# 9 g digital micro servo for radio control models

## Who it is for
Builders of light model aircraft. They need a small unit that turns an arm to the angle a receiver commands. Our brand sells it to hobbyists, who fit it to existing trays with arms they already own. It is made under contract, 50,000 a year.

## Fit
- Tray cut-out 23.4 x 12.4 mm; two 2 mm screws, 28 mm apart.
- At most 36 mm long over the mounting, 18.5 mm below the tray face and 13 mm above it.
- Takes standard 20-tooth, 3.9 mm micro servo arms, held by a 1.7 mm tapping screw.
- At most 10 g, not counting the lead outside the case.

## Performance at 6 V
- 0.21 N m stalled; 0.07 N m lasting.
- 750 degrees a second, unloaded.
- Travel 90 degrees each way from neutral. After a fault, the arm must stop within 10 degrees beyond that.
- Bears a push rod's 21 N on a 10 mm arm.
- At most 3 degrees of lost motion at the arm.

## Electrical
- 4.8 to 6 V from the receiver; about 5.4 W stalled.
- Three-core lead with a universal plug, 2.54 mm pitch, supply in the middle.
- Pulses of 0.5 to 2.5 ms, neutral at 1.5 ms.

## Environment
- 0 to 50 °C, damp air, airframe vibration. Not for use in rain.

## Maker
- A plastics moulder with assembly benches.
- Small running bores scatter by about 0.065 mm in all.
- Hole positions are held within a 0.1 mm zone.

The designer's answer:

**What the ratio has to be**

The cut-out allows a body of about 23 x 12 mm. The motor that fills its width, with a wall each side, is a 10 mm brushed can with flats 8 mm apart, 12 mm long. At 6 V, through the bridge and the lead, it gives 1.29 mN m stalled and 35,000 rpm free. With a little over 90% kept at each of four meshes, 67% of the torque arrives. So 0.21 N m needs a ratio of 0.21 / (0.00129 x 0.67) = 243. Speed sets the other limit: 35,000 rpm is 210,000 degrees a second, and 750 at the arm allows 280. I take 244. That leaves speed in hand for friction and almost no torque.

Three stages would save a gear, at 6.25 to 1 each. The last wheel would need 44 teeth within about 9.8 mm, so a module near 0.215. A seven-tooth pinion of that module has a root circle of 1.14 mm, which leaves a rim of only 0.05 mm round the bore for a 1 mm pin. I use four stages: 9 to 47, 9 to 39, 7 to 23 and 7 to 23, in modules 0.2, 0.25, 0.4 and 0.4.

**Standing the motor up**

A motor lying down takes 12.8 mm with its tail boss. Beside a potentiometer 8.7 mm long, that makes 21.5 mm in an inside length of 21.2 mm, and it would need a right-angle mesh too. Upright, the motor takes 8 mm of length and its pinion is parallel to everything else.

The gears alternate between two axes 6.0 mm apart: the output axis and a fixed pin. Three wheels lie under the deck. The fourth rises into a round tower, with its pinion in a smaller lobe beside it. The faces grow with the tooth force: 0.7, 1.2, 1.4 and 4.0 mm.

The potentiometer sits under the gear floor on the output's own axis, turned by a shaft from the output gear. On another axis it would need its own mesh, and that mesh's play would enter the feedback.

**Teeth that carry a stall**

At stall the last mesh carries 0.21 N m / 4.6 mm = 46 N. Over a 4.0 mm face of module 0.4, with a form factor of about 0.36, that is 46 / (4.0 x 0.4 x 0.36) = 80 MPa at the root. The second, third and output gears are therefore 30% glass-filled nylon. The motor pinion and first gear see far less and are plain nylon. Steel gears would turn about 0.7 g of plastic into 4 g and take the servo past 12 g.

The output wheel, stop lug, neck and spline are one moulding, so the stall torque crosses no joint. In the spline's root section, 3.55 mm with a 1.4 mm hole, it makes 210 N mm / 8.6 mm³ = 24 MPa of shear. The feedback shaft carries little more than the wiper's drag in torsion, so a flat is enough to key it.

**Play against binding**

The loose gears' bores are 0.045 mm larger than their axles. A bore may come out 0.04 mm small, so less play would bind. For the same reason the output's 4.0 mm neck runs in a 4.09 mm bore. The tooth tips reach deep, so that contact survives when the centres open by about 0.1 mm. The first mesh stands 0.04 mm wide, because its plain nylon grows in damp and heat.

The output is carried at the neck and, by its shaft, in the gear floor. With the push rod and tooth forces taken all one way, the neck sees about 60 N on 4.0 x 0.95 mm, or 16 MPa. A plain bearing bears that for a short stall. With the rod pushing against the tooth forces, the floor bearing sees at most about 20 N, 5.65 mm below the output gear. That is 113 N mm, or 670 MPa in a 1.2 mm shaft, so the shaft's 420 stainless steel must be hardened, which the model does not specify yet. The gear pin is a bought hardened dowel, 1 x 12 mm: the last pinion's 49 N bends it to about 800 MPa if its ends only support it.

**A case that opens above and below**

In a two-piece case the gear floor would close one tub, and the motor could not get in under it. I use three pieces. The middle case has the floor, with motor and potentiometer entering from below and gears stacked above. The top cover has tower, tabs, neck bearing and stops. The bottom cover closes over the board.

All three are injection moulded in PA6-GF30, with walls of mostly 0.8 to 0.9 mm. Each half-degree draft follows its mould's opening. Four 1.0 x 17 mm screws run up the corners and reach 2.6 mm into the top cover. Beside them the middle case's wall is down to 0.6 mm at its upper rim, which the nylon has to fill.

The lug meets stops in the top cover at 95 degrees each way, inside the potentiometer's 220 degrees in all. A stall there puts 56 N on about 1 mm², or 58 MPa.

**Board and lead**

The FR4 board, 20 x 9.6 x 0.8 mm, lies under the motor. It is soldered straight to the motor's two tabs and the potentiometer's three legs, so the lead is the only wiring. The lead's three 0.9 mm cores leave at the lower seam, where a ridge in each half bites 0.1 mm into the insulation. Motor, potentiometer, pin, screws and lead are bought.

**Order of assembly**

1. Press the gear pin into the floor and the pinion onto the motor.
2. Fit motor and potentiometer from below, then press the feedback shaft into the wiper.
3. Stack the three loose gears. Press on the output gear with the shaft's tail on an anvil, since the floor should not take that force. The board must wait until then, as it would block the anvil.
4. Grease the teeth and fit the top cover.
5. Solder board and lead, fit the bottom cover, drive the screws, test, and stick on the label.

Each end of the shaft has one flat, so wiper and output go on in one phase only. For service, four screws open the case for cleaning and grease. The gears come out only once the output gear is off, so changing one is not a field repair.

**Check against the brief**

- Tray: not met. The body is 23.0 x 12.0 mm and the holes are 28 mm apart. They are 2.2 mm wide, as at 2.0 mm a 2 mm screw would have no play and might have to cut its way through. The lead's bend stands proud of the end wall, and 23.0 + 0.9 = 23.9 mm will not pass 23.4 mm. Tipped in, with the lead's top 6 mm up, it still needs √(23.0² + 6²) = 23.8 mm. Before release the lead must leave through the underside, where 18.5 - 16.4 = 2.1 mm is free for its bend; its grip, the board's end and the order of assembly are to be worked out anew, as the plug will not pass through the bottom cover.
- Size: met, at 32 mm long (limit 36), 16.4 mm below the tray face (18.5) and 11.6 mm above (13).
- Arms: met, with a 20-tooth, 3.9 mm spline and a 1.4 mm pilot hole.
- Mass: met, 9.0 g of the 10 g allowed, which leaves 1 g for the board's parts, solder and grease that are not modelled.
- Stall torque: to be tested. The sum gives 0.21 N m with no margin. At 4.8 V it falls to about 0.17 N m.
- Lasting torque: the teeth see a third of the stall stress; motor heating is to be tested.
- Speed: to be tested. The sum gives 860 degrees a second before friction, which may take 110 of them.
- Travel: met, 90 degrees each way. The stops stand at 95 degrees, where 100 are allowed, and bear a stall, but a hit at full speed is to be tested.
- Push rod: to be tested. The neck and, once hardened, the shaft bear it by the figures above, but the teeth then work near their limit.
- Lost motion: to be tested; I estimate 2.5 degrees.
- Supply, power and pulses: the motor draws about 0.9 A stalled at 6 V, right at 5.4 W. Current and pulse response are to be tested.
- Lead and plug: met, with three cores, 2.54 mm pitch and the red supply core in the middle.
- Temperature, damp and vibration: to be tested. Seams and shaft have no seals.
- Volume: 50,000 a year suits moulded parts; mould output is to be confirmed.

The weakest place is the tooth root. I estimate a local peak near 105 MPa in the output wheel, close to the strength of moist filled nylon. There is no clutch or current limit, so a short stall is borne, but a crash or a long hot stall at full drive may strip teeth. For a crash this stays open: the buyer must be asked whether stripped teeth are acceptable there, as steel ones would break the mass limit. In flight it would free a control surface, so the controller's firmware, which is no part of these files, has to cut the motor's drive to a third when the arm stays stalled, which by the sum just leaves the lasting 0.07 N m. How soon it must act, and whether that torque is still there, are to be tested hot.

If bores and positions all fall at their worst ends, the centres open by up to 0.2 mm and the servo runs rough; the final test sorts those out. The gear pin's seat is only 0.01 mm tight, less than the moulding scatter, so the mould's steel must be sized to suit. The top cover shuts the pin in regardless.

The lead's new way out is not in the model yet: there it still leaves at the end wall.

design.py (build123d, millimetres) builds the pieces and their assembly, and ends with product, the parts list, where each made piece names the folder of its shop programs. Its other words: bodies: what moves as one, the first standing still; joins: how the copies of a body hold; joints: a tree, each at 0 in the pose drawn; couples: gears, screws, belts and cables; cables: drawn only; order: each copy with the way it comes from, and how far; show: about six seconds of the product at work; stands: false if it is held, hung or bolted down; mounted: what a wall, door or bench holds; yearly: how many are made in a year; spec: the ratings, loads, sizes and flows of such a product; drives: what moves each axis; tools: tool points with their payload; tolerances: datums, sizes and fits that matter, by piece.

FILE: design.py

from math import acos, cos, degrees, hypot, pi, radians, sin, sqrt, tan

from build123d import *


# Case. Heights are from the underside; most pieces are drawn at their working height.
LENGTH, WIDTH, HEIGHT = 23.0, 12.0, 25.0
CORNER_R, EDGE_R = 0.6, 0.15
WALL, INSIDE_R = 0.9, 0.25  # glass-filled nylon fills the thin walls round the screws
DRAFT = 0.5
LOWER_SEAM, UPPER_SEAM, SEAM_BREAK = 5.6, 15.4, 0.08
DECK, SLOPE, KNEE_X, KNEE_R = 21.0, 7.0, -4.0, 14.0
TAB_Z, TAB_T, TAB_SPAN, TAB_W, TAB_R = 16.4, 1.5, 32.0, 10.6, 0.9
TAB_HOLE_D, TAB_HOLE_PITCH = 2.2, 28.0  # micro servo tray: two 2 mm screws with some play, 28 apart
TOWER_TOP, BIG_LOBE_R, SMALL_LOBE_R, WAIST_R = 24.7, 5.94, 3.1, 0.4
COLLAR_D, BOSS_D, COLLAR_FLANK = 5.9, 2.0, 0.25
GATE_X, GATE_PIT_D, GATE_PIT_DEPTH, GATE_D, GATE_STUB = 1.8, 1.3, 0.25, 0.7, 0.15
LABEL_X, LABEL_L, LABEL_W, LABEL_R, LABEL_T, LABEL_MARGIN = -7.8, 5.6, 10.0, 0.6, 0.1, 0.1
NOTCH, NOTCH_H = 2.4, 1.0
LIP_T, LIP_H, LIP_SIDE, LIP_END = 0.4, 0.5, 17.0, 6.0
LIP_PLAY, LEAD_IN, BREAK = 0.07, 0.15, 0.1
REGISTER_X, REGISTER_H, REGISTER_PLAY = 7.0, 0.4, 0.04  # locates the top cover
FLOOR_UNDER, FLOOR_TOP, FLOOR_GATE_X, PAD_H = 13.85, 14.95, -8.9, 0.15  # gear floor
RIB_T, PARTITION_Z, MOTOR_RIB_Y = 0.8, 8.5, 2.0
THIN_WALL, WHEEL_ROOM_R = 0.8, 5.2  # over the tower and under the board; round the wheels
CEILING = TOWER_TOP - THIN_WALL

# Case screws
SCREW_INSET, SCREW_HEAD_D, SCREW_HEAD_H = 1.3, 1.9, 0.7
SCREW_D, SCREW_L, SCREW_THREAD_L, SCREW_PITCH, RECESS_DEPTH = 1.0, 17.0, 5.0, 0.35, 0.5
SCREW_HOLE_D, PILOT_D, PILOT_DEPTH = 1.15, 0.85, 3.3
POST_R, PLINTH_R, PLINTH_TOP = 1.4, 1.9, 1.85
SCREW_X, SCREW_Y = LENGTH / 2 - SCREW_INSET, WIDTH / 2 - SCREW_INSET
SCREWS = [(sx * SCREW_X, sy * SCREW_Y) for sx in (-1, 1) for sy in (-1, 1)]

# Gear train, 244:1. Each stage: module, pinion teeth, wheel teeth
STAGES = [(0.2, 9, 47), (0.25, 9, 39), (0.4, 7, 23), (0.4, 7, 23)]
# Each stage's teeth: pressure angle, then in modules the shift (pinion out, wheel in), the pinion's and the wheel's addendum,
# and the tip clearance. The tips reach deep, so that contact is unbroken when play and scatter open the centres by 0.1
FORMS = [(20, 0.5, 1.35, 0.75, 0.25), (20, 0.5, 1.4, 0.7, 0.2), (25, 0.35, 1.25, 0.8, 0.15), (22.5, 0.35, 1.25, 0.7, 0.15)]
BACKLASHES = [0.05, 0.04, 0.02, 0.02]  # more where plain nylon swells, and the output feels it least
CENTRES = [m * (pinion + wheel) / 2 for m, pinion, wheel in STAGES]
RATIOS = [wheel / pinion for _, pinion, wheel in STAGES]
OUTPUT_X = 5.5
PIN_X = OUTPUT_X - CENTRES[3]
SWELL_ROOM = 0.04  # the first mesh stands wider by what its plain nylon grows in damp and heat
MOTOR_X = PIN_X - CENTRES[0] - SWELL_ROOM
FACES, WHEEL_GAPS = [0.7, 1.2, 1.4, 4.0], [0.2, 0.3, 0.2, 0.2]  # each wheel's width and the room over it
END_PLAY, RUNNING_PLAY, SLIP, PRESS = 0.15, 0.045, 0.02, 0.015
# The closest bands that moulding holds; the plays are the least that run at their tight ends
BORE_BAND, PRESS_BAND, NECK_BAND, JOURNAL_BAND = [-0.04, 0.025], [-0.02, 0.045], [-0.045, 0.03], [-0.035, 0.04]
SLIP_BAND, CENTRE_ZONE = [-0.02, 0.055], 0.1
WHEEL_Z = [FLOOR_TOP + PAD_H + sum(FACES[:k]) + sum(WHEEL_GAPS[:k]) for k in range(4)]
WHEEL_TOP = [z + face for z, face in zip(WHEEL_Z, FACES)]
DISH_R, DISH_DEPTH = (2.2, 3.4), 0.5  # coring of the third wheel
CORING_R, CORING_DEPTH, CORING_RIBS = (1.7, 2.9), 2.8, 4  # coring of the output wheel
PINION_Z, PINION_L, PINION_BORE_DEPTH, PINION_PRESS = 14.95, 2.2, 1.6, 0.03
GEAR_GATE_R, GEAR_GATE_D, GATE_RELIEF_D, GATE_RELIEF = 1.9, 0.8, 5.0, 0.4
GATE_ANGLES = [90, 360 / STAGES[2][1], 180 + 2 * 360 / STAGES[3][1], 180]  # on the undersides of the four gears

# Gear pin and feedback shaft
PIN_D, PIN_L, PIN_TOP, PIN_CHAMFER, PIN_PRESS, PIN_HOLE_SPARE = 1.0, 12.0, 24.4, 0.08, 0.01, 0.25
PIN_Z, PIN_BOSS_D, PIN_SOCKET_Z = PIN_TOP - PIN_L, 2.6, WHEEL_TOP[3] + WHEEL_GAPS[3]
SHAFT_D, SHAFT_Z, SHAFT_TOP, SHAFT_COLLAR_D, SHAFT_BOSS_D = 1.2, 9.55, 22.9, 1.8, 3.0
SHAFT_FLAT, LOWER_FLAT_L, UPPER_FLAT_L = 0.9, 2.3, 2.5  # one flat at each end, both toward the stop lug
SHAFT_TOP_BAND = 0.03  # each way, ground from the collar: the tip sets the end play of the second gear and the output
CRUSH, CRUSH_RIB_R, CRUSH_RIB_PITCH = 0.04, 0.12, 0.5

# Output. The spline takes 20-tooth micro servo arms, held by a 1.7 mm tapping screw.
SPLINE_TEETH, SPLINE_D, SPLINE_ROOT_D, SPLINE_Z, SPLINE_TOP = 20, 3.9, 3.55, 25.2, 28.0
SPLINE_CHAMFER, CROWN_D, CROWN_H = 0.25, 2.7, 0.08
NECK_D, ARM_HOLE_D = 4.0, 1.4
ARM_HOLE_DEPTH, SHOULDER_D, NECK_PLAY = 4.3, 5.0, 0.09
TRAVEL, OVERTRAVEL = 90.0, 5.0  # each way from neutral
LUG_ANGLE, LUG_R, STOP_ANGLE = 30.0, 4.8, 25.0

# Motor, M10 can; its nylon end cap stands out of the can, and keeps the steel off the board
MOTOR_D, MOTOR_FLATS, MOTOR_L, MOTOR_SHAFT_D, MOTOR_SHAFT_FLAT = 10.0, 8.0, 12.0, 1.0, 0.8
MOTOR_TOP, MOTOR_PLAY, MOTOR_ENTRY, ROTOR_FLOAT, ROTOR_PLAY = 14.2, 0.06, 0.15, 0.1, 0.02
MOTOR_Z = MOTOR_TOP - MOTOR_L
MOTOR_NOSE_D, MOTOR_NOSE_H, MOTOR_TAIL_D, MOTOR_TAIL_H = 4.0, 0.6, 3.0, 0.8
MOTOR_TAB_Y, MOTOR_TAB, LEG_END = 3.3, (0.8, 0.2), 1.15
MAGNET_BORE, ARMATURE_D, ARMATURE_L, COMMUTATOR_D, END_CAP_T, END_CAP_PROUD = 6.8, 6.4, 7.0, 2.2, 1.5, 1.0

# Potentiometer, and its pocket in the middle case
POT_TOP, POT_H, POT_W, POT_BACK, POT_FRONT, POT_CORNER = 11.95, 2.5, 9.2, 4.2, 4.5, 1.6
POT_LEG_X, POT_LEG_PITCH, POT_LEG = OUTPUT_X - 3.7, 2.5, (0.25, 0.6)
HOOK_W, HOOK_T, HOOK_BARB, HOOK_H, HOOK_PLAY = 2.0, 0.5, 0.35, 0.7, 0.1
WIPER_D, WIPER_HUB_D, WIPER_HUB_H, WIPER_T, WIPER_LEAD_IN = 6.0, 3.0, 2.1, 0.8, 0.3
POT_ROOM, POT_RIBS_X, POT_GRIP, POT_RAMP = 0.2, (-3.2, 2.2), 0.03, 1.2

# Board, parts upward beside the motor
BOARD_L, BOARD_W, BOARD_T, BOARD_CORNER = 20.0, 9.6, 0.8, 2.8
BOARD_Z, BACKING_X, BACKING_GAP = MOTOR_Z - BOARD_T, 4.8, 0.25
TAIL_HOLE_D, TAB_PAD_HOLE, LEG_PAD_HOLE, LEAD_PAD_HOLE = 3.2, 1.0, 0.85, 0.6
LEAD_PAD_X, LEAD_PAD_PITCH = 8.5, 1.5

# Lead and its universal (JR) plug, 2.54 pitch
WIRE_D, LEAD_BITE, LEAD_LOOP_R = 0.9, 0.1, 4.5
PLUG_AT, PLUG_SIZE, PLUG_PITCH = (13.0, 13.0), (14.0, 7.9, 2.7), 2.54

ON_BASE = (Align.CENTER, Align.CENTER, Align.MIN)
LABEL_PLANE = Plane(origin=(LABEL_X, 0, DECK - (KNEE_X - LABEL_X) * tan(radians(SLOPE))),
                    x_dir=(cos(radians(SLOPE)), 0, sin(radians(SLOPE))),
                    z_dir=(-sin(radians(SLOPE)), 0, cos(radians(SLOPE))))


def level(z):
    return Plane.XY.offset(z)


def polar(r, angle):
    return (r * cos(radians(angle)), r * sin(radians(angle)))


def corner_posts(r):
    """The four corner posts in plan: round about each screw, run out into both walls."""
    with BuildSketch() as posts:
        with GridLocations(LENGTH + 2 * SCREW_INSET, WIDTH + 2 * SCREW_INSET, 2, 2):
            RectangleRounded(4 * SCREW_INSET + 2 * r, 4 * SCREW_INSET + 2 * r, r)
    return posts.sketch


def room_plan(inset=0.0, round_motor=False):
    """The inside of the case in plan; beside the motor, the walls and two posts are hollowed to cradle its can."""
    with BuildSketch() as plan:
        Rectangle(LENGTH - 2 * (WALL + inset), WIDTH - 2 * (WALL + inset))
        add(corner_posts(POST_R + inset), mode=Mode.SUBTRACT)
        if round_motor:
            with Locations((MOTOR_X, 0)):
                Circle(MOTOR_D / 2 + MOTOR_ENTRY)
            Rectangle(LENGTH - 2 * (WALL + inset), WIDTH, mode=Mode.INTERSECT)
    return plan.sketch


def pot_plan(room=0.0):
    """The potentiometer's body in plan, about its shaft."""
    with BuildSketch() as plan:
        with Locations((-POT_BACK - room, 0)):
            Rectangle(POT_BACK + POT_FRONT + 2 * room, POT_W + 2 * room, align=(Align.MIN, Align.CENTER))
        chamfer(plan.vertices().group_by(Axis.X)[-1], POT_CORNER + room * (2 - sqrt(2)))
    return plan.sketch


def keyhole(inset=0.0):
    """The gear tower in plan."""
    with BuildSketch() as plan:
        with Locations(Location((OUTPUT_X, 0), 180)):
            Circle(BIG_LOBE_R - inset)
        with Locations((PIN_X, 0)):
            Circle(SMALL_LOBE_R - inset)
        fillet(plan.vertices().filter_by(lambda v: abs(v.Y) > 1), WAIST_R)
    return plan.sketch


def deck_profile(inset=0.0):
    """All that lies under the deck, seen from the side."""
    top = DECK - inset
    with BuildSketch(Plane.XZ) as side:
        Polygon((-LENGTH, 0), (LENGTH, 0), (LENGTH, top), (KNEE_X, top),
                (-LENGTH, top - (LENGTH + KNEE_X) * tan(radians(SLOPE))), align=None)
        fillet(side.vertices().filter_by(lambda v: abs(v.X - KNEE_X) < 0.01), KNEE_R - inset)
    return side.sketch


def lip_plan(play=0.0):
    """The bottom cover's lip: along both sides and the motor end, so that it fits one way only."""
    with BuildSketch() as plan:
        Rectangle(LIP_SIDE + 6 * play, WIDTH - 2 * (WALL - LIP_T - play))
        with Locations((-LENGTH / 2 + WALL - LIP_T - play, 0)):
            Rectangle(2 * WALL, LIP_END + 6 * play, align=(Align.MIN, Align.CENTER))
    return plan.sketch


def lead_way():
    """The way out for the lead, half in each side of the lower seam; a ridge in each half bites into the insulation."""
    with BuildPart() as way:
        with BuildSketch(Plane.YZ.offset(LENGTH / 2)):
            with Locations((0, LOWER_SEAM)):
                SlotOverall(3 * WIRE_D + 0.15, WIRE_D)
        extrude(amount=2 * WALL, both=True)
        with BuildSketch(Plane.XZ):
            with Locations((LENGTH / 2 - WALL / 2, LOWER_SEAM)), GridLocations(0, WIRE_D + 2 * LEAD_BITE, 1, 2):
                Circle(2 * LEAD_BITE)
        extrude(amount=WIDTH, both=True, mode=Mode.SUBTRACT)
    return way.part


def flatted(d, flats):
    """A circle with two flats, square to x."""
    with BuildSketch() as section:
        Circle(d / 2)
        Rectangle(flats, 2 * d, mode=Mode.INTERSECT)
    return section.sketch


def d_section(d, over_flat, press=0.0):
    """A shaft's end with its flat toward +x, or a hole that is tighter by press."""
    with BuildSketch() as section:
        Circle((d - press) / 2)
        with Locations((over_flat - d / 2 - press / 2, 0)):
            Rectangle(d, d, align=(Align.MIN, Align.CENTER), mode=Mode.SUBTRACT)
    return section.sketch


def sector(r0, r1, start, end):
    with BuildSketch() as piece:
        with BuildLine():
            inner = CenterArc((0, 0), r0, start, end - start)
            outer = CenterArc((0, 0), r1, start, end - start)
            Line(inner @ 0, outer @ 0)
            Line(inner @ 1, outer @ 1)
        make_face()
    return piece.sketch


def involute_gear(module, teeth, pressure_angle, shift, addendum, dedendum, backlash, first_tooth):
    """Outline of a spur gear with round roots; first_tooth is the angle of one tooth's middle."""
    alpha = radians(pressure_angle)
    pitch_r = module * teeth / 2
    base_r, tip_r, root_r = pitch_r * cos(alpha), pitch_r + addendum * module, pitch_r - dedendum * module
    thickness = module * (pi / 2 + 2 * shift * tan(alpha)) - backlash / 2
    base_half = thickness / (2 * pitch_r) + tan(alpha) - alpha
    # The root's circle touches both flanks; where that would be under the base circle, it undercuts them from there.
    root_round = 0.0
    for _ in range(20):
        roll = acos(min(base_r / (root_r + root_round), 1))
        root_round = base_r * (pi / teeth - base_half + tan(roll) - roll)
    foot_r = hypot(base_r, max(base_r * tan(roll) - root_round, 0))
    radii = [foot_r + (tip_r - foot_r) * f for f in (0, 0.1, 0.35, 0.65, 1)]
    rolls = [acos(min(base_r / r, 1)) for r in radii]
    halves = [degrees(base_half - tan(a) + a) for a in rolls]
    step = 360 / teeth
    rising = [polar(r, -half) for r, half in zip(radii, halves)]
    falling = [polar(r, half) for r, half in zip(radii, halves)]
    with BuildLine() as tooth:
        Spline(rising)
        ThreePointArc(rising[-1], (tip_r, 0), falling[-1])
        Spline(falling)
        ThreePointArc(falling[0], polar(root_r, step / 2), polar(foot_r, step - halves[0]))
    with BuildSketch() as gear:
        make_face([edge.rotate(Axis.Z, first_tooth + k * step) for k in range(teeth) for edge in tooth.edges()])
    return gear.sketch


def pinion_outline(stage, toward):
    """A stage's pinion, with a tooth toward its wheel."""
    module, teeth, _ = STAGES[stage]
    angle, shift, addendum, mate_addendum, clearance = FORMS[stage]
    return involute_gear(module, teeth, angle, shift, addendum, mate_addendum + clearance, BACKLASHES[stage], toward)


def wheel_outline(stage, toward):
    """A stage's wheel, with a gap toward its pinion."""
    module, _, teeth = STAGES[stage]
    angle, shift, mate_addendum, addendum, clearance = FORMS[stage]
    return involute_gear(module, teeth, angle, -shift, addendum, mate_addendum + clearance, BACKLASHES[stage], toward + 180 / teeth)


def rims(part, radius, z, x=0.0):
    """The round edges of that radius at that height, about the axis at x."""
    return part.edges().filter_by(GeomType.CIRCLE).filter_by(
        lambda e: abs(e.radius - radius) < 0.01 and (e.arc_center - Vector(x, 0, z)).length < 0.01)


def gate_place(stage):
    """Where a gear is gated. The first wheel is too thin for a pit; the floor is relieved under it instead."""
    r = sum(CORING_R) / 2 if stage == 3 else GEAR_GATE_R
    return (*polar(r, GATE_ANGLES[stage]), WHEEL_Z[stage] + (GATE_RELIEF if stage else 0))


def gate_pit(stage):
    """The pit that keeps the gate's stub off the wheel below."""
    with BuildPart() as pit:
        with Locations(gate_place(stage)):
            Cone(GATE_PIT_D / 2 + LEAD_IN, GATE_PIT_D / 2 - BREAK, GATE_RELIEF, align=(Align.CENTER, Align.CENTER, Align.MAX))
    return pit.part


def make_top_cover():
    with BuildPart() as room:
        extrude(level(UPPER_SEAM) * room_plan(), DECK - UPPER_SEAM, taper=DRAFT)
        extrude(deck_profile(WALL), WIDTH, both=True, mode=Mode.INTERSECT)
        extrude(level(UPPER_SEAM) * keyhole(BIG_LOBE_R - WHEEL_ROOM_R), CEILING - UPPER_SEAM, taper=DRAFT)
        fillet(room.edges().group_by(Axis.Z)[-1], INSIDE_R)
        # The side walls are relieved round the wheels on the gear pin
        with BuildSketch(level(UPPER_SEAM)):
            with Locations((PIN_X, 0)):
                Circle(WHEEL_ROOM_R)
        extrude(amount=WHEEL_TOP[2] + WALL / 2 - UPPER_SEAM, taper=DRAFT)
    with BuildPart() as tower:
        extrude(level(DECK - WALL / 2) * keyhole(), TOWER_TOP - DECK + WALL / 2, taper=DRAFT)
        fillet(tower.edges().group_by(Axis.Z)[-1], 0.2)
        for x, d in ((OUTPUT_X, COLLAR_D), (PIN_X, BOSS_D)):
            with Locations((x, 0, TOWER_TOP)):
                Cone(d / 2, d / 2 - COLLAR_FLANK, HEIGHT - TOWER_TOP, align=ON_BASE)
        fillet(tower.edges().group_by(Axis.Z)[-1], 0.2)
    with BuildPart() as tabs:
        with BuildSketch(level(TAB_Z)):
            RectangleRounded(TAB_SPAN, TAB_W, TAB_R)
        extrude(amount=TAB_T)
        fillet(tabs.edges().group_by(Axis.Z)[-1], EDGE_R)
        with Locations((0, 0, TAB_Z)), GridLocations(TAB_HOLE_PITCH, 0, 2, 1):
            Cylinder(TAB_HOLE_D / 2, TAB_T, align=ON_BASE, mode=Mode.SUBTRACT)
    with BuildPart() as cover:
        with BuildSketch(level(TAB_Z)):
            RectangleRounded(LENGTH, WIDTH, CORNER_R)
        extrude(amount=TOWER_TOP - TAB_Z, taper=DRAFT)
        extrude(deck_profile(), WIDTH, both=True, mode=Mode.INTERSECT)
        fillet(cover.edges().filter_by(lambda e: e.bounding_box().min.Z > TAB_Z + 1 and e.bounding_box().size.Y < WIDTH - 0.5), EDGE_R)
        with BuildSketch(level(TAB_Z)):
            RectangleRounded(LENGTH, WIDTH, CORNER_R)
        extrude(amount=UPPER_SEAM - TAB_Z)
        add([tower.part, tabs.part])
        add(room.part, mode=Mode.SUBTRACT)
        # Pad that keeps the wall even under the label
        with BuildSketch(LABEL_PLANE.offset(-WALL - 1.5 * LABEL_T)):
            Rectangle(LABEL_L + WALL, WIDTH - WALL)
        extrude(amount=WALL / 2)
        # Label recess
        with BuildSketch(LABEL_PLANE.offset(-LABEL_T)):
            RectangleRounded(LABEL_L + 2 * LABEL_MARGIN, LABEL_W + 2 * LABEL_MARGIN, 0.2)
        extrude(amount=WALL, mode=Mode.SUBTRACT)
        # Gate pit with the stub of the gate
        with Locations((GATE_X, 0, TOWER_TOP - GATE_PIT_DEPTH)):
            Cone(GATE_PIT_D / 2 - 0.15, GATE_PIT_D / 2, GATE_PIT_DEPTH, align=ON_BASE, mode=Mode.SUBTRACT)
            Cylinder(GATE_D / 2, GATE_PIT_DEPTH + GATE_STUB, align=ON_BASE)
        # Plain bearing of the output
        with Locations((OUTPUT_X, 0, CEILING)):
            Cylinder((NECK_D + NECK_PLAY) / 2, HEIGHT - CEILING, align=ON_BASE, mode=Mode.SUBTRACT)
        chamfer(rims(cover, (NECK_D + NECK_PLAY) / 2, CEILING, OUTPUT_X), LEAD_IN)
        # Socket of the gear pin, with room over the pin's end
        with Locations((PIN_X, 0, PIN_SOCKET_Z)):
            Cylinder(PIN_BOSS_D / 2, CEILING - PIN_SOCKET_Z, align=ON_BASE)
            Cylinder((PIN_D + SLIP) / 2, PIN_TOP + END_PLAY - PIN_SOCKET_Z, align=ON_BASE, mode=Mode.SUBTRACT)
        chamfer(rims(cover, (PIN_D + SLIP) / 2, PIN_SOCKET_Z, PIN_X), BREAK)
        # End stops for the output gear's lug
        stop = TRAVEL + OVERTRAVEL + LUG_ANGLE / 2
        for start in (stop, -stop - STOP_ANGLE):
            face = sector(SHOULDER_D / 2 + END_PLAY, BIG_LOBE_R - WALL / 2, start, start + STOP_ANGLE)
            extrude(Pos(OUTPUT_X, 0, PIN_SOCKET_Z) * face, CEILING - PIN_SOCKET_Z, dir=(0, 0, 1))
        # Pilot holes of the case screws
        with Locations(*[(x, y, UPPER_SEAM) for x, y in SCREWS]):
            Cylinder(PILOT_D / 2, PILOT_DEPTH, align=ON_BASE, mode=Mode.SUBTRACT)
            Cone(SCREW_HOLE_D / 2, PILOT_D / 2, 0.2, align=ON_BASE, mode=Mode.SUBTRACT)
    return cover.part


def make_middle_case():
    tall = UPPER_SEAM - LOWER_SEAM
    with BuildSketch() as windows:
        with GridLocations(0, POT_W - 2 * HOOK_T + 2 * WALL, 1, 2), Locations((OUTPUT_X, 0)):
            Rectangle(HOOK_W + 2 * HOOK_PLAY, 2 * WALL + HOOK_PLAY)
    with BuildSketch() as room:
        add(room_plan(round_motor=True))
        with Locations((OUTPUT_X, 0)):  # two posts give way to the potentiometer's corners
            add(pot_plan(POT_ROOM))
    # A rim at each end, clear of the first wheel, locates the top cover
    with BuildPart() as register:
        extrude(level(UPPER_SEAM) * room_plan(REGISTER_PLAY), REGISTER_H)
        chamfer(register.edges().group_by(Axis.Z)[-1], BREAK)
        with BuildSketch(level(FLOOR_TOP)):
            Rectangle(LENGTH - WALL, WIDTH - WALL)
        extrude(amount=UPPER_SEAM - FLOOR_TOP)
        with BuildSketch(level(FLOOR_TOP)):
            add(room_plan(RIB_T))
            Rectangle(2 * REGISTER_X, WIDTH - 2 * WALL)
        extrude(amount=DECK - FLOOR_TOP, mode=Mode.SUBTRACT)
    with BuildPart() as case:
        with BuildSketch(level(LOWER_SEAM)):
            RectangleRounded(LENGTH, WIDTH, CORNER_R)
        extrude(amount=tall, taper=DRAFT)
        extrude(level(LOWER_SEAM) * room.sketch, FLOOR_TOP - LOWER_SEAM, taper=DRAFT, mode=Mode.SUBTRACT)
        with Locations((0, 0, FLOOR_TOP)):
            Box(LENGTH - WALL, WIDTH - WALL, UPPER_SEAM - FLOOR_TOP, align=ON_BASE, mode=Mode.SUBTRACT)
        # Gear floor with windows for the potentiometer's hooks
        with BuildSketch(level(FLOOR_UNDER)):
            Rectangle(LENGTH - WALL, WIDTH - WALL)
            add(windows.sketch, mode=Mode.SUBTRACT)
        extrude(amount=FLOOR_TOP - FLOOR_UNDER)
        add(register.part)
        # Motor pocket: a partition, two ribs, a seat and a hole for the nose
        under_floor = Plane(origin=(0, 0, FLOOR_UNDER), x_dir=(1, 0, 0), z_dir=(0, 0, -1))
        with BuildSketch(under_floor):
            with Locations((MOTOR_X + MOTOR_FLATS / 2 + MOTOR_PLAY, 0)):
                Rectangle(WALL, WIDTH - WALL, align=(Align.MIN, Align.CENTER))
            with Locations(*[(MOTOR_X - MOTOR_FLATS / 2 - MOTOR_PLAY, y) for y in (-MOTOR_RIB_Y, MOTOR_RIB_Y)]):
                Rectangle(WALL, RIB_T, align=(Align.MAX, Align.CENTER))
        extrude(amount=FLOOR_UNDER - PARTITION_Z, taper=DRAFT)
        seat = flatted(MOTOR_D + 2 * MOTOR_PLAY, MOTOR_FLATS + 2 * MOTOR_PLAY)
        extrude(Pos(MOTOR_X, 0, FLOOR_UNDER) * seat, MOTOR_TOP - FLOOR_UNDER, mode=Mode.SUBTRACT)
        with Locations((MOTOR_X, 0, MOTOR_TOP)):
            Cylinder((MOTOR_NOSE_D + SLIP) / 2, WALL, align=ON_BASE, mode=Mode.SUBTRACT)
        chamfer(rims(case, (MOTOR_NOSE_D + SLIP) / 2, MOTOR_TOP, MOTOR_X), LEAD_IN)
        # Boss of the gear pin: a thrust pad for the first gear, in a relief that clears its gate
        hole_r, hole_z = (PIN_D - PIN_PRESS) / 2, PIN_Z - PIN_HOLE_SPARE
        with Locations((PIN_X, 0, WHEEL_Z[0] - GATE_RELIEF)):
            Cone(GATE_RELIEF_D / 2, GATE_RELIEF_D / 2 + GATE_RELIEF, GATE_RELIEF, align=ON_BASE, mode=Mode.SUBTRACT)
        with Locations((PIN_X, 0, hole_z - RIB_T)):
            Cone(PIN_BOSS_D / 2 - 0.05, PIN_BOSS_D / 2, WHEEL_Z[0] - hole_z + RIB_T, align=ON_BASE)
        with Locations((PIN_X, 0, hole_z)):
            Cylinder(hole_r, WHEEL_Z[0] - hole_z, align=ON_BASE, mode=Mode.SUBTRACT)
        chamfer(rims(case, hole_r, WHEEL_Z[0], PIN_X), LEAD_IN)
        # Bearing of the feedback shaft, with the ribs that seat the potentiometer
        with BuildSketch(level(POT_TOP)):
            with Locations((OUTPUT_X, 0)):
                Circle(SHAFT_BOSS_D / 2)
                Rectangle(RIB_T, POT_W - 4 * HOOK_T)
                Rectangle(LENGTH / 2 - OUTPUT_X - WALL / 2, RIB_T, align=(Align.MIN, Align.CENTER))
        extrude(amount=FLOOR_UNDER - POT_TOP)
        with Locations((OUTPUT_X, 0, POT_TOP)):
            Cylinder((SHAFT_D + RUNNING_PLAY) / 2, FLOOR_TOP - POT_TOP, align=ON_BASE, mode=Mode.SUBTRACT)
        chamfer(rims(case, (SHAFT_D + RUNNING_PLAY) / 2, FLOOR_TOP, OUTPUT_X), BREAK)
        # Four ribs with ramps pinch the potentiometer's sides, so that it cannot turn
        crest, foot, wall_y = POT_W / 2 - POT_GRIP, POT_TOP - POT_H, WIDTH / 2 - WALL + BREAK
        lean = tan(radians(DRAFT))
        for x in POT_RIBS_X:
            with BuildSketch(Plane.YZ.offset(OUTPUT_X + x)):
                Polygon((crest - (FLOOR_UNDER - POT_TOP) * lean, FLOOR_UNDER), (crest + POT_H * lean, foot),
                        (wall_y, foot - POT_RAMP), (wall_y, FLOOR_UNDER), align=None)
                mirror(about=Plane.YZ)
            extrude(amount=RIB_T / 2, both=True)
        # Rebate for the bottom cover's lip, lead notch and screw holes
        extrude(level(LOWER_SEAM) * lip_plan(LIP_PLAY), LIP_H + BREAK, mode=Mode.SUBTRACT)
        add(lead_way(), mode=Mode.SUBTRACT)
        waist, mouth = SCREW_HOLE_D / 2, SCREW_HOLE_D / 2 + tall / 2 * tan(radians(DRAFT))
        for z, r0, r1 in ((LOWER_SEAM, mouth, waist), (LOWER_SEAM + tall / 2, waist, mouth)):
            with Locations(*[(x, y, z) for x, y in SCREWS]):
                Cone(r0, r1, tall / 2, align=ON_BASE, mode=Mode.SUBTRACT)
    return case.part


def make_bottom_cover():
    with BuildPart() as lip:
        extrude(level(LOWER_SEAM) * lip_plan(), LIP_H)
        chamfer(lip.edges().group_by(Axis.Z)[-1], LEAD_IN)
        extrude(level(LOWER_SEAM) * room_plan(), LIP_H, mode=Mode.SUBTRACT)
    rim = Plane(origin=(0, 0, LOWER_SEAM), x_dir=(1, 0, 0), z_dir=(0, 0, -1))
    with BuildPart() as cover:
        with BuildSketch(rim):
            RectangleRounded(LENGTH, WIDTH, CORNER_R)
        extrude(amount=LOWER_SEAM, taper=DRAFT)
        chamfer(cover.edges().group_by(Axis.Z)[-1], SEAM_BREAK)
        fillet(cover.edges().group_by(Axis.Z)[0], EDGE_R)
        extrude(corner_posts(NOTCH - SCREW_INSET), NOTCH_H, mode=Mode.SUBTRACT)
        # Inside, with a plinth over each notch
        extrude(rim * room_plan(round_motor=True), LOWER_SEAM - THIN_WALL, taper=DRAFT, mode=Mode.SUBTRACT)
        with BuildSketch(level(THIN_WALL)):
            Rectangle(LENGTH - WALL, WIDTH - WALL)
            add(corner_posts(PLINTH_R), mode=Mode.INTERSECT)
            add(corner_posts(NOTCH - SCREW_INSET), mode=Mode.SUBTRACT)
        extrude(amount=PLINTH_TOP - THIN_WALL)
        fillet(cover.faces().filter_by(Plane.XY).filter_by_position(Axis.Z, THIN_WALL - 0.01, THIN_WALL + 0.01).edges(), INSIDE_R)
        # Rib that backs the board between its solder joints
        with Locations((BACKING_X, 0, THIN_WALL)):
            Box(RIB_T, BOARD_W - WALL, BOARD_Z - BACKING_GAP - THIN_WALL, align=ON_BASE)
        add(lip.part)
        add(lead_way(), mode=Mode.SUBTRACT)
        tall = LOWER_SEAM - NOTCH_H
        with Locations(*[(x, y, NOTCH_H) for x, y in SCREWS]):
            Cone(SCREW_HOLE_D / 2, SCREW_HOLE_D / 2 + tall * tan(radians(DRAFT)), tall, align=ON_BASE, mode=Mode.SUBTRACT)
    return cover.part


def make_label():
    with BuildPart() as label:
        with BuildSketch():
            RectangleRounded(LABEL_L, LABEL_W, LABEL_R)
        extrude(amount=LABEL_T)
    return label.part


def make_motor_pinion():  # pressed onto the motor's flatted shaft as far as its closed end
    with BuildPart() as pinion:
        extrude(level(PINION_Z) * pinion_outline(0, 0), PINION_L)
        extrude(level(PINION_Z) * d_section(MOTOR_SHAFT_D, MOTOR_SHAFT_FLAT, PINION_PRESS), PINION_BORE_DEPTH, mode=Mode.SUBTRACT)
    return pinion.part


def compound_gear(stage, wheel_toward, pinion_toward, top, axle_d, dished=False):
    """The wheel of one stage under the pinion of the next, loose on its axle."""
    bore_r = (axle_d + RUNNING_PLAY) / 2
    with BuildPart() as gear:
        extrude(level(WHEEL_Z[stage]) * wheel_outline(stage, wheel_toward), FACES[stage])
        extrude(level(WHEEL_TOP[stage]) * pinion_outline(stage + 1, pinion_toward), top - WHEEL_TOP[stage])
        with Locations((0, 0, WHEEL_Z[stage])):
            Cylinder(bore_r, top - WHEEL_Z[stage], align=ON_BASE, mode=Mode.SUBTRACT)
        chamfer(rims(gear, bore_r, WHEEL_Z[stage]), BREAK)
        if stage:
            add(gate_pit(stage), mode=Mode.SUBTRACT)
        if dished:
            with BuildSketch(Plane.XZ):
                with Locations((sum(DISH_R) / 2, WHEEL_TOP[stage] - DISH_DEPTH / 2)):
                    Trapezoid(DISH_R[1] - DISH_R[0], DISH_DEPTH, 70, rotation=180)
            revolve(axis=Axis.Z, mode=Mode.SUBTRACT)
    return gear.part


def make_first_gear():
    return compound_gear(0, 180, 0, WHEEL_Z[2], PIN_D)


def make_second_gear():
    return compound_gear(1, 180, 180, WHEEL_Z[3] - END_PLAY, SHAFT_D)


def make_third_gear():
    return compound_gear(2, 0, 0, PIN_SOCKET_Z - END_PLAY, PIN_D, dished=True)


def make_output_gear():
    shoulder, spline_end, step = CEILING - END_PLAY, SPLINE_TOP - CROWN_H, 360 / SPLINE_TEETH
    flanks = ((SPLINE_ROOT_D, -0.42), (SPLINE_D, -0.14), (SPLINE_D, 0.14), (SPLINE_ROOT_D, 0.42))
    with BuildPart() as spline:
        with BuildSketch(level(SPLINE_Z)):
            Polygon(*[polar(d / 2, (k + part) * step) for k in range(SPLINE_TEETH) for d, part in flanks], align=None)
        extrude(amount=spline_end - SPLINE_Z)
        with BuildSketch(Plane.XZ):
            Polygon((SPLINE_D / 2 - SPLINE_CHAMFER, spline_end), (SPLINE_D / 2 + SPLINE_CHAMFER, spline_end - 2 * SPLINE_CHAMFER),
                    (SPLINE_D / 2 + SPLINE_CHAMFER, spline_end), align=None)
        revolve(axis=Axis.Z, mode=Mode.SUBTRACT)
    with BuildPart() as gear:
        # Wheel, thrust shoulder and stop lug; the lug stands on teeth that never mesh
        extrude(level(WHEEL_Z[3]) * wheel_outline(3, 180), FACES[3])
        with Locations((0, 0, WHEEL_TOP[3])):
            Cylinder(SHOULDER_D / 2, shoulder - WHEEL_TOP[3], align=ON_BASE)
        lug = sector(NECK_D / 2, LUG_R, -LUG_ANGLE / 2, LUG_ANGLE / 2)
        extrude(level(WHEEL_Z[3]) * lug, shoulder - WHEEL_Z[3], dir=(0, 0, 1))
        # Neck, spline and crown, with the pilot hole of the arm's screw
        with Locations((0, 0, shoulder)):
            Cylinder(NECK_D / 2, SPLINE_Z - shoulder, align=ON_BASE)
        add(spline.part)
        with Locations((0, 0, spline_end)):
            Cylinder(CROWN_D / 2, CROWN_H, align=ON_BASE)
        with Locations((0, 0, SPLINE_TOP - ARM_HOLE_DEPTH)):
            Cone(ARM_HOLE_D / 2 - 0.04, ARM_HOLE_D / 2, ARM_HOLE_DEPTH, align=ON_BASE, mode=Mode.SUBTRACT)
        # Coring between ribs, and the gate's pit in one of them
        with BuildSketch(level(WHEEL_Z[3])):
            Circle(CORING_R[1])
            Circle(CORING_R[0], mode=Mode.SUBTRACT)
            with PolarLocations(sum(CORING_R) / 2, CORING_RIBS):
                Rectangle(CORING_R[1], WALL, mode=Mode.SUBTRACT)
        extrude(amount=CORING_DEPTH, taper=2 * DRAFT, mode=Mode.SUBTRACT)
        add(gate_pit(3), mode=Mode.SUBTRACT)
        # Socket of the feedback shaft, pressed in to its floor: a round mouth bears the tilt, and two crush ribs
        # take all play from the flat
        with BuildSketch(level(WHEEL_Z[3])):
            add(d_section(SHAFT_D, SHAFT_FLAT, PRESS))
            with Locations((SHAFT_FLAT - SHAFT_D / 2 - CRUSH + CRUSH_RIB_R, 0)), GridLocations(0, CRUSH_RIB_PITCH, 1, 2):
                Circle(CRUSH_RIB_R, mode=Mode.SUBTRACT)
        extrude(amount=SHAFT_TOP - WHEEL_Z[3], mode=Mode.SUBTRACT)
        mouth_r, flat_z = (SHAFT_D - PRESS) / 2, SHAFT_TOP - UPPER_FLAT_L + BREAK
        with BuildSketch(Plane.XZ):
            Polygon((0, WHEEL_Z[3]), (mouth_r + LEAD_IN, WHEEL_Z[3]), (mouth_r, WHEEL_Z[3] + LEAD_IN), (mouth_r, flat_z),
                    (0, flat_z + SHAFT_D), align=None)
        revolve(axis=Axis.Z, mode=Mode.SUBTRACT)
    return gear.part


def make_feedback_shaft():
    with BuildPart() as shaft:
        with Locations((0, 0, SHAFT_Z)):
            Cylinder(SHAFT_D / 2, SHAFT_TOP - SHAFT_Z, align=ON_BASE)
        chamfer(shaft.edges().filter_by(GeomType.CIRCLE), LEAD_IN)
        # The collar stands on the gear floor and carries the second gear.
        with Locations((0, 0, FLOOR_TOP)):
            Cylinder(SHAFT_COLLAR_D / 2, WHEEL_Z[1] - FLOOR_TOP, align=ON_BASE)
        # With one flat at each end, wiper and output gear go on in one phase only.
        for z, length in ((SHAFT_Z, LOWER_FLAT_L), (SHAFT_TOP - UPPER_FLAT_L, UPPER_FLAT_L)):
            with Locations((SHAFT_FLAT, 0, z)):
                Box(SHAFT_D, SHAFT_D, length, align=ON_BASE, mode=Mode.SUBTRACT)
    return shaft.part


def make_gear_pin():
    with BuildPart() as pin:
        Cylinder(PIN_D / 2, PIN_L, align=ON_BASE)
        chamfer(pin.edges().filter_by(GeomType.CIRCLE), PIN_CHAMFER)
    return pin.part


def make_motor_stator():  # can and magnets in one
    rim = MOTOR_Z + END_CAP_PROUD
    with BuildPart() as stator:
        extrude(level(rim) * flatted(MOTOR_D, MOTOR_FLATS), MOTOR_TOP - rim)
        fillet(stator.edges().group_by(Axis.Z)[-1], 0.3)
        with Locations((0, 0, MOTOR_TOP)):
            Cylinder(MOTOR_NOSE_D / 2, MOTOR_NOSE_H, align=ON_BASE)
        with Locations((0, 0, rim)):
            Cylinder(MAGNET_BORE / 2, MOTOR_TOP - MOTOR_NOSE_H - rim, align=ON_BASE, mode=Mode.SUBTRACT)
            Cylinder((MOTOR_SHAFT_D + ROTOR_PLAY) / 2, MOTOR_L, align=ON_BASE, mode=Mode.SUBTRACT)
    return stator.part


def make_motor_end_cap():  # nylon brush holder with the tail bearing and the two solder tabs
    with BuildPart() as cap:
        extrude(level(MOTOR_Z) * flatted(MOTOR_D, MOTOR_FLATS), END_CAP_PROUD)
        with Locations((0, 0, MOTOR_Z)):
            Cylinder(MAGNET_BORE / 2, END_CAP_T, align=ON_BASE)
            Cylinder((MOTOR_SHAFT_D + ROTOR_PLAY) / 2, END_CAP_T, align=ON_BASE, mode=Mode.SUBTRACT)
        with Locations((0, 0, MOTOR_Z - MOTOR_TAIL_H)):
            Cylinder(MOTOR_TAIL_D / 2, MOTOR_TAIL_H, align=ON_BASE)
        with Locations((0, 0, LEG_END)), GridLocations(0, 2 * MOTOR_TAB_Y, 1, 2):
            Box(*MOTOR_TAB, MOTOR_Z - LEG_END, align=ON_BASE)
    return cap.part


def make_motor_rotor():  # shaft, three-pole armature and commutator
    armature_z = MOTOR_TOP - 2 * MOTOR_NOSE_H - ARMATURE_L
    with BuildPart() as rotor:
        with BuildSketch(level(armature_z)):
            Circle(ARMATURE_D / 2)
            with PolarLocations(ARMATURE_D / 2, 3):
                SlotOverall(ARMATURE_D / 2, 0.8, mode=Mode.SUBTRACT)
        extrude(amount=ARMATURE_L)
        with Locations((0, 0, MOTOR_Z + END_CAP_T + ROTOR_FLOAT)):
            Cylinder(COMMUTATOR_D / 2, MOTOR_L - END_CAP_T - MOTOR_NOSE_H - 2 * ROTOR_FLOAT, align=ON_BASE)
        with Locations((0, 0, MOTOR_Z + ROTOR_FLOAT)):
            Cylinder(MOTOR_SHAFT_D / 2, PINION_Z - BREAK - MOTOR_Z - ROTOR_FLOAT, align=ON_BASE)
        extrude(level(PINION_Z - BREAK) * d_section(MOTOR_SHAFT_D, MOTOR_SHAFT_FLAT), PINION_BORE_DEPTH + BREAK)
        chamfer(rotor.edges().group_by(Axis.Z)[-1], BREAK)
    return rotor.part


def make_potentiometer_body():
    bottom, side, catch = POT_TOP - POT_H, POT_W / 2, FLOOR_TOP + HOOK_PLAY
    with BuildPart() as pot:
        extrude(level(bottom) * pot_plan(), POT_H)
        with BuildSketch(Plane.YZ):
            Polygon((side - HOOK_T, POT_TOP), (side, POT_TOP), (side, catch + HOOK_H), (side - HOOK_T + BREAK, catch + HOOK_H),
                    (side - HOOK_T - HOOK_BARB, catch), (side - HOOK_T, catch), align=None)
            mirror(about=Plane.YZ)
        extrude(amount=HOOK_W / 2, both=True)
        with Locations((POT_LEG_X - OUTPUT_X, 0, LEG_END)), GridLocations(0, POT_LEG_PITCH, 1, 3):
            Box(*POT_LEG, bottom - LEG_END, align=ON_BASE)
        with Locations((0, 0, bottom)):
            Cylinder(WIPER_HUB_D / 2 + 0.05, WIPER_HUB_H + 0.1, align=ON_BASE, mode=Mode.SUBTRACT)
            Cylinder(SHAFT_D / 2 + WIPER_LEAD_IN, POT_H, align=ON_BASE, mode=Mode.SUBTRACT)
        with Locations((0, 0, bottom + POT_H / 2)):
            Cylinder(WIPER_D / 2 + 0.2, WIPER_T + 0.2, mode=Mode.SUBTRACT)
    return pot.part


def make_potentiometer_wiper():
    bottom = POT_TOP - POT_H
    with BuildPart() as wiper:
        with Locations((0, 0, bottom)):
            Cylinder(WIPER_HUB_D / 2, WIPER_HUB_H, align=ON_BASE)
        with Locations((0, 0, bottom + POT_H / 2)):
            Cylinder(WIPER_D / 2, WIPER_T)
        extrude(level(bottom) * d_section(SHAFT_D, SHAFT_FLAT, PRESS), POT_H, mode=Mode.SUBTRACT)
        chamfer(wiper.faces().sort_by(Axis.Z)[-1].inner_wires()[0].edges(), WIPER_LEAD_IN)
    return wiper.part


def make_board():
    with BuildPart() as board:
        with BuildSketch() as outline:
            Rectangle(BOARD_L, BOARD_W)
            chamfer(outline.vertices(), BOARD_CORNER)
            with Locations((MOTOR_X, 0)):
                Circle(TAIL_HOLE_D / 2, mode=Mode.SUBTRACT)
            for x, pitch, count, d in ((MOTOR_X, 2 * MOTOR_TAB_Y, 2, TAB_PAD_HOLE), (POT_LEG_X, POT_LEG_PITCH, 3, LEG_PAD_HOLE),
                                       (LEAD_PAD_X, LEAD_PAD_PITCH, 3, LEAD_PAD_HOLE)):
                with Locations((x, 0)), GridLocations(0, pitch, 1, count):
                    Circle(d / 2, mode=Mode.SUBTRACT)
        extrude(amount=BOARD_T)
    return board.part


def make_case_screw():
    with BuildPart() as screw:
        Cylinder(SCREW_HEAD_D / 2, SCREW_HEAD_H, align=ON_BASE)
        fillet(screw.edges().group_by(Axis.Z)[-1], 0.25)
        with Locations((0, 0, -SCREW_L)):
            Cylinder(SCREW_D / 2, SCREW_L, align=ON_BASE)
        chamfer(screw.edges().group_by(Axis.Z)[0], 0.2)
        # Cross recess, size 00
        for plane in (Plane.XZ, Plane.YZ):
            with BuildSketch(plane):
                with Locations((0, SCREW_HEAD_H - RECESS_DEPTH / 2)):
                    Trapezoid(1.2, RECESS_DEPTH, 55, rotation=180)
            extrude(amount=0.15, both=True, mode=Mode.SUBTRACT)
    return screw.part


def make_plug():  # wires enter at x = 0; two bevelled edges key it
    length, width, thickness = PLUG_SIZE
    with BuildPart() as plug:
        Box(length, width, thickness, align=(Align.MAX, Align.CENTER, Align.MIN))
        chamfer(plug.edges().filter_by(Axis.X).group_by(Axis.Z)[0], 0.6)
        with Locations((0, 0, thickness / 2)), GridLocations(0, PLUG_PITCH, 1, 3):
            Box(1.0, 1.6, 1.6, mode=Mode.SUBTRACT)
        with Locations((-length, 0, thickness / 2)), GridLocations(0, PLUG_PITCH, 1, 3):
            Box(length, 0.9, 0.9, mode=Mode.SUBTRACT)
        with Locations((-0.65 * length, 0, thickness)), GridLocations(0, PLUG_PITCH, 1, 3):
            Box(3.0, 1.5, 0.8, mode=Mode.SUBTRACT)
    return plug.part


def lead_core(side, finish):
    """One core of the lead, from its pad out through the seam and round a loop to the plug; side is -1, 0 or 1."""
    beside, r, plug_z = side * (WIRE_D + 0.02), LEAD_LOOP_R, PLUG_SIZE[2] / 2
    loop_x, loop_y = LENGTH / 2 + 0.5 + 2 * r, PLUG_AT[1] + r
    stations = [(LENGTH / 2 - WALL, 0, LOWER_SEAM, 0), (LENGTH / 2 + 0.5, 0, LOWER_SEAM, 0), (loop_x - r, r, LOWER_SEAM, 90),
                (loop_x - r, loop_y, 3.5, 90), (loop_x, loop_y + r, 2.0, 0), (loop_x + r, loop_y, plug_z, -90), (loop_x, loop_y - r, plug_z, 180)]
    way = [["case", [x + polar(beside, heading + 90)[0], y + polar(beside, heading + 90)[1], z], [*polar(1, heading), 0]] for x, y, z, heading in stations]
    return {"d": WIRE_D, "finish": finish,
            "through": [["case", [LEAD_PAD_X, side * LEAD_PAD_PITCH, MOTOR_Z], [0, 0, 1]], *way,
                        ["case", [PLUG_AT[0] - 0.5, PLUG_AT[1] - side * PLUG_PITCH, plug_z], [-1, 0, 0]]]}

if __name__ == "__main__":
    on_output, on_pin, on_motor = (Location((x, 0, 0)) for x in (OUTPUT_X, PIN_X, MOTOR_X))
    screw = make_case_screw()
    assembly = Compound(children=[
        Location() * make_middle_case(),  # Middle case-1
        Location() * make_top_cover(),  # Top cover-1
        Location() * make_bottom_cover(),  # Bottom cover-1
        LABEL_PLANE.offset(-LABEL_T).location * make_label(),  # Label-1
        on_motor * make_motor_stator(),  # Motor stator-1
        on_motor * make_motor_end_cap(),  # Motor end cap-1
        on_motor * make_motor_rotor(),  # Motor rotor-1
        on_motor * make_motor_pinion(),  # Motor pinion-1
        Location((PIN_X, 0, PIN_Z)) * make_gear_pin(),  # Gear pin-1
        on_pin * make_first_gear(),  # First gear-1
        on_output * make_second_gear(),  # Second gear-1
        on_pin * make_third_gear(),  # Third gear-1
        on_output * make_output_gear(),  # Output gear-1
        on_output * make_feedback_shaft(),  # Feedback shaft-1
        on_output * make_potentiometer_body(),  # Potentiometer body-1
        on_output * make_potentiometer_wiper(),  # Potentiometer wiper-1
        Location((0, 0, BOARD_Z)) * make_board(),  # Board-1
        *[Location((x, y, NOTCH_H), (180, 0, 0)) * screw for x, y in SCREWS],  # Case screw
        Location((*PLUG_AT, 0)) * make_plug(),  # Plug-1
    ])

MOTOR = "brushed DC motor M10, 10 x 8 x 12, nylon end cap, 1 mm shaft with a flat, 6 V, 36000 rpm, stall 1.35 mN m at 0.95 A"
POTENTIOMETER = "servo feedback potentiometer 5k, 220 degrees, hollow D shaft, snap-in"
UP, DOWN = [0, 0, 1], [0, 0, -1]

product = {
    "name": "9 g digital micro RC servo",
    "yearly": 50000,
    "pieces": {
        "Top cover": {"folder": "top_cover", "material": "PA6-GF30", "finish": "#303332 plastic"},
        "Middle case": {"folder": "middle_case", "material": "PA6-GF30", "finish": "#303332 plastic"},
        "Bottom cover": {"folder": "bottom_cover", "material": "PA6-GF30", "finish": "#303332 plastic"},
        "Label": {"folder": "label", "material": "PET", "finish": "#1f1e16 plastic"},
        "Motor pinion": {"folder": "motor_pinion", "material": "PA6", "finish": "#e9e4d2 plastic"},
        "First gear": {"folder": "first_gear", "material": "PA6", "finish": "#e9e4d2 plastic"},
        "Second gear": {"folder": "second_gear", "material": "PA6-GF30", "finish": "#e9e4d2 plastic"},
        "Third gear": {"folder": "third_gear", "material": "PA6-GF30", "finish": "#e9e4d2 plastic"},
        "Output gear": {"folder": "output_gear", "material": "PA6-GF30", "finish": "#1e1f1e plastic"},
        "Feedback shaft": {"folder": "feedback_shaft", "material": "stainless steel 420", "finish": "stainless steel"},
        "Board": {"folder": "board", "material": "FR4", "finish": "green plastic"},
        "Gear pin": {"bought": "hardened and ground dowel pin 1 x 12, 58 HRC", "material": "steel", "finish": "steel", "grams": 0.1},
        "Motor stator": {"bought": MOTOR, "material": "steel", "finish": "zinc steel", "grams": 2.15},
        "Motor end cap": {"bought": MOTOR, "material": "PA6", "finish": "black plastic", "grams": 0.15},
        "Motor rotor": {"bought": MOTOR, "material": "steel", "finish": "copper", "grams": 1.1},
        "Potentiometer body": {"bought": POTENTIOMETER, "material": "PA6", "finish": "#58b05a plastic", "grams": 0.35},
        "Potentiometer wiper": {"bought": POTENTIOMETER, "material": "acetal (POM)", "finish": "black plastic", "grams": 0.05},
        "Case screw": {"bought": "thread-forming micro screw 1.0 x 17, pan head, cross recess PH00", "material": "steel", "finish": "nickel", "grams": 0.12,
                       "threads": [{"male": True, "d": SCREW_D, "pitch": -SCREW_PITCH, "from": [0, 0, SCREW_THREAD_L - SCREW_L], "to": [0, 0, -SCREW_L]}]},
        "Plug": {"bought": "servo lead with universal (JR) plug for DC power and signal, 3 poles, 2.54 pitch, 6 V 3 A", "material": "PA6", "finish": "black plastic", "grams": 0.4},
    },
    "bodies": {
        "case": ["Middle case-1"],
        "output": ["Output gear-1", "Feedback shaft-1", "Potentiometer wiper-1"],
        "third gear": ["Third gear-1"],
        "second gear": ["Second gear-1"],
        "first gear": ["First gear-1"],
        "rotor": ["Motor rotor-1", "Motor pinion-1"],
    },
    "joins": [
        ["Feedback shaft-1", "Output gear-1", "press"],
        ["Feedback shaft-1", "Potentiometer wiper-1", "press"],
        ["Motor pinion-1", "Motor rotor-1", "press"],
        ["Gear pin-1", "Middle case-1", "press"],
        ["Motor stator-1", "Middle case-1", "glue"],
        ["Potentiometer body-1", "Middle case-1", "snap"],
        ["Board-1", "Motor end cap-1", "solder"],
        ["Board-1", "Potentiometer body-1", "solder"],
        ["Label-1", "Top cover-1", "glue"],
    ],
    # The output's range is the controller's; its lug meets the stops 5 degrees past each end.
    "joints": [
        {"name": "output", "type": "hinge", "on": "case", "moves": "output", "at": [OUTPUT_X, 0, HEIGHT], "axis": UP, "range": [-TRAVEL, TRAVEL]},
        {"name": "third gear", "type": "hinge", "on": "case", "moves": "third gear", "at": [PIN_X, 0, WHEEL_Z[2]], "axis": UP},
        {"name": "second gear", "type": "hinge", "on": "case", "moves": "second gear", "at": [OUTPUT_X, 0, WHEEL_Z[1]], "axis": UP},
        {"name": "first gear", "type": "hinge", "on": "case", "moves": "first gear", "at": [PIN_X, 0, WHEEL_Z[0]], "axis": UP},
        {"name": "rotor", "type": "hinge", "on": "case", "moves": "rotor", "at": [MOTOR_X, 0, MOTOR_TOP], "axis": UP},
    ],
    "couples": [
        {"follows": "third gear", "drive": "output", "ratio": -RATIOS[3], "between": ["Third gear-1", "Output gear-1"]},
        {"follows": "second gear", "drive": "third gear", "ratio": -RATIOS[2], "between": ["Second gear-1", "Third gear-1"]},
        {"follows": "first gear", "drive": "second gear", "ratio": -RATIOS[1], "between": ["First gear-1", "Second gear-1"]},
        {"follows": "rotor", "drive": "first gear", "ratio": -RATIOS[0], "between": ["Motor pinion-1", "First gear-1"]},
    ],
    # At 6 V, through bridge and lead: 1.29 mN m x 244 x 0.67 = 0.21 N m stalled, and 35000 rpm / 244 = 860 degrees a second.
    # A third of the stall torque is the lasting load. A stall bends the glass-filled teeth with 80 MPa at most, and the first
    # gear's plain nylon ones with 35: they bear that for a short time, but not a crash.
    "drives": [{"joint": "output", "by": ["Motor stator-1", "Motor rotor-1"], "rated": 0.07, "peak": 0.21, "speed": 750, "brake": False}],
    "tools": [{"on": "Output gear-1", "at": [OUTPUT_X, 0, SPLINE_TOP], "payload_kg": 0.7}],
    # Rails: +6V, 4.8 to 6 V and 0.9 A stalled, from the receiver by the red and brown cores (28 AWG) to J1;
    #        +3V3, 5 mA, from the regulator U2, for the controller U1 and the potentiometer.
    # Motor: H-bridge Q1 to Q4 (2 A), by the motor's two tabs, soldered into the board.
    # Potentiometer: U1's analogue input, by its three legs, soldered into the board.
    # Command: pulses of 0.5 to 2.5 ms by the orange core to U1. There is no brake, fan or stop button.
    # U1's firmware is no part of these files; it cuts the motor's drive to a third when the arm stays stalled
    "cables": [lead_core(-1, "#f08a1c plastic"), lead_core(0, "#c8201c plastic"), lead_core(1, "#5a3420 plastic")],
    # The gear pin is pressed to its height, with its boss backed, by a punch that stops on the upper seam; the top cover goes on
    # without force. The pinion is pressed on at the bench, with the shaft's tail backed. The board goes in after the gears, so that
    # the wiper is held from below as the feedback shaft goes in, and the shaft's tail stands on an anvil as the output gear goes on.
    # The lead is soldered on with the board, the teeth are greased before the top cover goes on, and the bottom cover pinches the lead.
    "order": [
        {"put": ["Middle case-1"]},
        {"put": ["Gear pin-1"], "from": UP, "travel": 8},
        {"group": "motor", "steps": [{"put": ["Motor stator-1", "Motor end cap-1", "Motor rotor-1"]},
                                     {"put": ["Motor pinion-1"], "from": UP, "travel": 5}]},
        {"put": ["@motor"], "from": DOWN, "travel": 15},
        {"put": ["Potentiometer body-1", "Potentiometer wiper-1"], "from": DOWN, "travel": 15},
        {"put": ["Feedback shaft-1"], "from": UP, "travel": 15},
        {"put": ["First gear-1"], "from": UP, "travel": 12},
        {"put": ["Second gear-1"], "from": UP, "travel": 12},
        {"put": ["Third gear-1"], "from": UP, "travel": 12},
        {"put": ["Output gear-1"], "from": UP, "travel": 12},
        {"put": ["Top cover-1"], "from": UP, "travel": 15},
        {"put": ["Board-1"], "from": DOWN, "travel": 5},
        {"put": ["Plug-1"], "from": UP, "travel": 30},
        {"put": ["Bottom cover-1"], "from": DOWN, "travel": 10},
        {"put": [f"Case screw-{k + 1}" for k in range(len(SCREWS))], "from": DOWN, "travel": 20},
        {"put": ["Label-1"], "from": list(LABEL_PLANE.z_dir), "travel": 10},
    ],
    "show": [
        {"move": {"output": TRAVEL}, "seconds": 1.2},
        {"move": {"output": -TRAVEL}, "seconds": 2.0},
        {"move": {"output": TRAVEL / 2}, "seconds": 1.2},
        {"move": {"output": -TRAVEL / 2}, "seconds": 0.9},
        {"move": {"output": 0}, "seconds": 0.7},
    ],
    # The steel of the moulds is sized to hold the shafts' seats and the bores that run on them.
    "tolerances": {
        "Middle case": {"datums": [[0, WIDTH / 2 - WALL / 2, UPPER_SEAM], [OUTPUT_X, 0, FLOOR_UNDER], [PIN_X, 0, FLOOR_UNDER]],
                        "features": [{"at": [x, 0, MOTOR_TOP + WALL / 2], "size": band, "position": CENTRE_ZONE}
                                     for x, band in ((OUTPUT_X, BORE_BAND), (PIN_X, PRESS_BAND), (MOTOR_X, SLIP_BAND))]},
        "Top cover": {"datums": [[0, WIDTH / 2 - WALL / 2, UPPER_SEAM], [OUTPUT_X, 0, TOWER_TOP], [PIN_X, 0, CEILING]],
                      "features": [{"at": [OUTPUT_X, 0, TOWER_TOP], "size": NECK_BAND},
                                   {"at": [PIN_X, 0, CEILING], "size": SLIP_BAND, "position": CENTRE_ZONE}]},
        "Output gear": {"features": [{"at": [0, NECK_D / 2, TOWER_TOP], "size": JOURNAL_BAND},
                                     {"at": [0, 0, WHEEL_Z[3] + SHAFT_D / 2], "d": SHAFT_D - PRESS, "size": PRESS_BAND}]},
        "Feedback shaft": {"features": [{"at": [0, SHAFT_D / 4, SHAFT_TOP], "place": SHAFT_TOP_BAND}]},
        "Motor pinion": {"features": [{"at": [0, 0, PINION_Z + PINION_BORE_DEPTH / 2], "d": MOTOR_SHAFT_D - PINION_PRESS, "size": BORE_BAND}]},
        **{gear: {"features": [{"at": [0, 0, z], "size": BORE_BAND}]} for gear, z in zip(("First gear", "Second gear", "Third gear"), WHEEL_TOP)},
    },
    "stands": False,
    "mounted": ["Top cover-1"],
    "spec": {"size": [TAB_SPAN, None, SPLINE_TOP], "grams": 9.0, "volts": 6, "watts": 5.4, "celsius": [0, 50],
             "mates": [["Top cover-1", f"holes {TAB_HOLE_PITCH:g}"]],
             # Stalled at 6 V, with the push rod on a 10 mm arm
             "loads": [{"joint": "output", "newton_metres": 0.21},
                       {"on": "Output gear-1", "newtons": 21, "way": [0, 1, 0], "at": [OUTPUT_X, 0, SPLINE_TOP - 1]}]},
}
